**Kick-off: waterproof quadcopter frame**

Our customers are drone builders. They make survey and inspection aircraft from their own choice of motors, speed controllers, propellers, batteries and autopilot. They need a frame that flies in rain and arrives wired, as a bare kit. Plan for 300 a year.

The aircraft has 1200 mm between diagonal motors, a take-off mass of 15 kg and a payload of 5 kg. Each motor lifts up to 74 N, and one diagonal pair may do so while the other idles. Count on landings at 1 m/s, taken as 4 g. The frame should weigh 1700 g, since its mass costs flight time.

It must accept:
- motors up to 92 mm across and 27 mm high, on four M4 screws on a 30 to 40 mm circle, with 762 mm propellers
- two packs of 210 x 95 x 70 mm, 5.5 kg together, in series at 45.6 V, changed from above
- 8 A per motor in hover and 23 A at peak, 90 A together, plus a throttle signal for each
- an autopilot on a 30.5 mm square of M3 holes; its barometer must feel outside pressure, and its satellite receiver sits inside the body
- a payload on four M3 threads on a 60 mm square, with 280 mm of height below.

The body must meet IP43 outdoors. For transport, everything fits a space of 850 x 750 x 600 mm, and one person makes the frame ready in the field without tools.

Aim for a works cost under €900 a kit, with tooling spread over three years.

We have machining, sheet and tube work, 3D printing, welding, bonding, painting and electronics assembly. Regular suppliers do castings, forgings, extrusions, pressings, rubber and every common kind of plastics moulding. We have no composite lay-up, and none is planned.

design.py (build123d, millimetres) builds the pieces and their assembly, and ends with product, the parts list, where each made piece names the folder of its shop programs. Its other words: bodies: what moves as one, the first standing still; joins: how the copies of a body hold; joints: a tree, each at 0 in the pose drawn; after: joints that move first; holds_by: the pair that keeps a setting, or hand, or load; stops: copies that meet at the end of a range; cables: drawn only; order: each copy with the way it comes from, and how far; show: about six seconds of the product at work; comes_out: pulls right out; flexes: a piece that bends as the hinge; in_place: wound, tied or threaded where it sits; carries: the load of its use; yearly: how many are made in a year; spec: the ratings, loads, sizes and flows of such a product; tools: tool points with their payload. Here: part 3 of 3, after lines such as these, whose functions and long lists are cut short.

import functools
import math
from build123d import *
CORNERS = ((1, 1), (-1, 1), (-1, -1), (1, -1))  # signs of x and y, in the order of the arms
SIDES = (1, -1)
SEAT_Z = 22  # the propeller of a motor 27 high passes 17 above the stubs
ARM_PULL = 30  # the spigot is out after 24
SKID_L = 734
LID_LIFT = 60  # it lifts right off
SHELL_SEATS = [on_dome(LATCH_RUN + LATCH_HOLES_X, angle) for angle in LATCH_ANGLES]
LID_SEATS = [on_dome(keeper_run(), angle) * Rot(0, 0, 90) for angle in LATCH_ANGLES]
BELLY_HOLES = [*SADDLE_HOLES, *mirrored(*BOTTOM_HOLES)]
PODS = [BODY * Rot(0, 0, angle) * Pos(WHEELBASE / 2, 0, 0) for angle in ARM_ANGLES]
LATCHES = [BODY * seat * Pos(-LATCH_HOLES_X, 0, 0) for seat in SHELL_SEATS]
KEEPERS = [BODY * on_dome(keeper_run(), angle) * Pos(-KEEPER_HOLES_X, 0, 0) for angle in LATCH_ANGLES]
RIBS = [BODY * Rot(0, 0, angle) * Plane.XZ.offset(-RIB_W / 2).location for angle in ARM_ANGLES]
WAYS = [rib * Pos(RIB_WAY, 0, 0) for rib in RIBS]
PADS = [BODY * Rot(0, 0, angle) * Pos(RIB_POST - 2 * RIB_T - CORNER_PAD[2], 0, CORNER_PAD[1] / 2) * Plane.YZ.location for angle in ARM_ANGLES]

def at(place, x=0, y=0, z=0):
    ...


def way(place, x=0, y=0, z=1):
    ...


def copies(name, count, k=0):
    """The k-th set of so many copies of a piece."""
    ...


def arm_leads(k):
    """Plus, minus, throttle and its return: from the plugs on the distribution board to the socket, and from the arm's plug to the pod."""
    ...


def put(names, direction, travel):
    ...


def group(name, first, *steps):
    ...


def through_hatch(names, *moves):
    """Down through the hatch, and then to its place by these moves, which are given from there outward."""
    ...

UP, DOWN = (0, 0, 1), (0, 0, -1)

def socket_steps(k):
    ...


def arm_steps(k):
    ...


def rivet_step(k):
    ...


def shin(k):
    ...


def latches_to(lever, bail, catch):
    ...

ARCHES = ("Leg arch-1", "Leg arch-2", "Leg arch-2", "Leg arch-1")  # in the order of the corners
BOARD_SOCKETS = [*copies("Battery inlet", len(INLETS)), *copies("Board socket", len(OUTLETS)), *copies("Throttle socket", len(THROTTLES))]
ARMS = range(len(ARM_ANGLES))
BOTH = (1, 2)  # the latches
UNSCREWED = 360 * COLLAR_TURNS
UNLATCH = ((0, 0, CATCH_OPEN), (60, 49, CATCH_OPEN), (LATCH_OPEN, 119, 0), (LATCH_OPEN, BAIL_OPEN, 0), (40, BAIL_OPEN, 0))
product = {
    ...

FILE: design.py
    # The kit is sold without motors, speed controllers, propellers, packs and autopilot, so it has no drives. Its wiring is ready for them:
    # Main rail: two 6-cell packs in series at the distribution board's XT90 inlets, 45.6 V, 33 A in hover, 90 A peak, behind a 100 A fuse.
    # The packs' leads end in XT90-S sockets, whose 5.6 ohms charge the controllers at 9 A before the contacts close.
    # Each rotor: 8 A in hover, 23 A peak, from a 25 A fuse that breaks 20 kA and an XT30 on the board; 14 AWG plus and minus through the coupling's 4 mm contacts to the sealed socket in its pod.
    # Each throttle: a 26 AWG pair from a latching plug on the board, behind a resistor and a clamp, through the coupling's 2 mm contacts to the same sealed socket.
    # Autopilot, receiver and GPS: 5 V, 2 A from the board's converter, which has a fuse and a filter of its own, on the socket that takes the four throttles and gives the packs' voltage.
    # Payload: 45.6 V from a 5 A fuse that breaks 1500 A, at the fifth XT30; its lead goes over the board's edge and down through the blind grommet.
    # The radio stops the motors; pulling either pack's plug breaks the main rail.
    "cables": [cable for k in ARMS for cable in arm_leads(k)],
    # The contacts go in with their leads soldered on. The body's leads are drawn through stubs and grommets and get their plugs outside the hatch.
    "order": [
        {"put": ["Lower shell-1"]},
        group("keel", "Keel-1", put(copies("Clinch nut", len(BELLY_HOLES)), UP, 10)),
        put("@keel", UP, 60),
        group("bottom", "Bottom board-1", put(copies("Payload nut", 4), UP, 10)),
        put(copies("Spacer", 4), DOWN, 10),
        put("@bottom", DOWN, 20),
        put(copies("Bottom board screw", 4), DOWN, 20),
        put(copies("Seam strap", 4), UP, 20),
        *[step for n, rib in enumerate(RIBS, 1) for step in (group(f"rib {n}", f"Rib-{n}", put(f"Rib doubler-{n}", way(rib, z=-1), 10)), put(f"@rib {n}", UP, 110))],
        group("deck", "Centre board-1", put(copies("Standoff", 4), DOWN, 10), put(copies("Lead pad", 2), DOWN, 10)),
        put("@deck", UP, 110),
        put("Upper shell-1", UP, 70),
        put("Hatch trim-1", UP, 10),
        *[through_hatch(f"Shell strip-{k + 1}", [30 * v for v in way(SHELL_SEATS[k], z=-1)], (-30 * side, 0, 0)) for k, side in enumerate(SIDES)],
        *[through_hatch(f"Grommet-{k + 1}", [20 * v for v in way(place)], (0, 0, 20), [-50 * v for v in way(place, 1, 0, 0)]) for k, place in enumerate(WAYS)],
        put("Blind grommet-1", DOWN, 10),
        *[step for k in ARMS for step in socket_steps(k)],
        put(copies("Battery tape", 4), UP, 80),
        *[through_hatch(f"Corner pad-{k + 1}", [10 * v for v in way(place, z=-1)]) for k, place in enumerate(PADS)],
        {"put": copies("Battery strap", 2), "in_place": "threaded"},
        group("board", "Distribution board-1", put(BOARD_SOCKETS, UP, 10)),
        through_hatch("@board", (0, 0, 12), (-40, 0, 0)),
        put(copies("Distribution screw", 4), UP, 80),
        through_hatch([*copies("Lead plug", 4), *copies("Throttle plug", 4)], (0, 0, 12), (-25, 0, 0)),
        {"put": copies("Cable tie", 2), "in_place": "tied"},
        put(copies("Saddle", 2), DOWN, 20),
        *[step for arch, side in zip(ARCHES, SIDES) for step in (
            group(arch.lower(), arch, put([f"Arch pin-{k + 1}" for k in ARMS if ARCHES[k] == arch], (side, 0, 0), 25)),
            put(f"@{arch.lower()}", DOWN, 30))],
        put(copies("Saddle cap", 4), DOWN, 20),
        put([*copies("Saddle screw", 4), *copies("Thumb screw", 4)], DOWN, 35),
        *[put(f"T-joint-{k + 1}", shin(k), 25) for k in ARMS],
        put(copies("Skid", 2), (1, 0, 0), SKID_L),
        *[put([f"{name}-{k + 1}" for k in ARMS if CORNERS[k][0] == side], (side, 0, 0), travel) for name, travel in (("Skid ring", 260), ("End plug", 15)) for side in SIDES],
        put("Lid gasket-1", UP, 20),
        group("lid", "Lid-1",
              *[put(f"Lid strip-{k + 1}", way(LID_SEATS[k], z=-1), 30) for k in range(2)],
              *[put(f"Keeper-{n}", way(keeper), 15) for n, keeper in zip(BOTH, KEEPERS)],
              *map(rivet_step, (2, 3)),
              put("Lid ring-1", DOWN, 15)),
        put("@lid", UP, 40),
        *[{"put": [f"Latch {part}-{n}" for part in ("base", "lever", "catch", "bail")], "path": [[2.5 * v for v in way(latch, 1, 0, 0)], [20 * v for v in way(latch)]]} for n, latch in zip(BOTH, LATCHES)],
        *map(rivet_step, (0, 1)),
        *[step for k in ARMS for step in arm_steps(k)],
    ],
    "show": [
        *[latches_to(*angles) for angles in UNLATCH],
        {"move": {"lid": LID_LIFT}, "seconds": 1},
        {"move": {f"collar {k + 1}": UNSCREWED for k in ARMS}, "seconds": 0.8},
        {"move": {f"arm {k + 1}": ARM_PULL for k in ARMS}, "seconds": 0.7},
        {"move": {f"arm {k + 1}": 0 for k in ARMS}, "seconds": 0.6},
        {"move": {**{f"collar {k + 1}": 0 for k in ARMS}, "lid": 0}, "seconds": 1},
        *[latches_to(*angles) for angles in (*UNLATCH[-2::-1], (0, 0, 0))],
    ],
    "carries": [{"on": ["Centre board-1"], "newtons": 54}, {"on": ["Bottom board-1"], "newtons": 49}],
    "spec": {
        "grams": 1700,
        "volts": 45.6,
        "ip": 43,  # the pods are open, as the motors need air; the sockets in them are sealed
        "use": "outdoor",
        "loads": [*[{"on": f"Motor mount-{k + 1}", "newtons": 74, "way": [0, 0, 1], "at": at(PODS[k], z=SEAT_Z)} for k in ARMS],  # twice the thrust of a hover at 15 kg
                  {"on": "Centre board-1", "newtons": 216, "way": [0, 0, -1]}, {"on": "Bottom board-1", "newtons": 196, "way": [0, 0, -1]}],  # packs and payload in a landing of 1 m/s, 4 g
    },
}
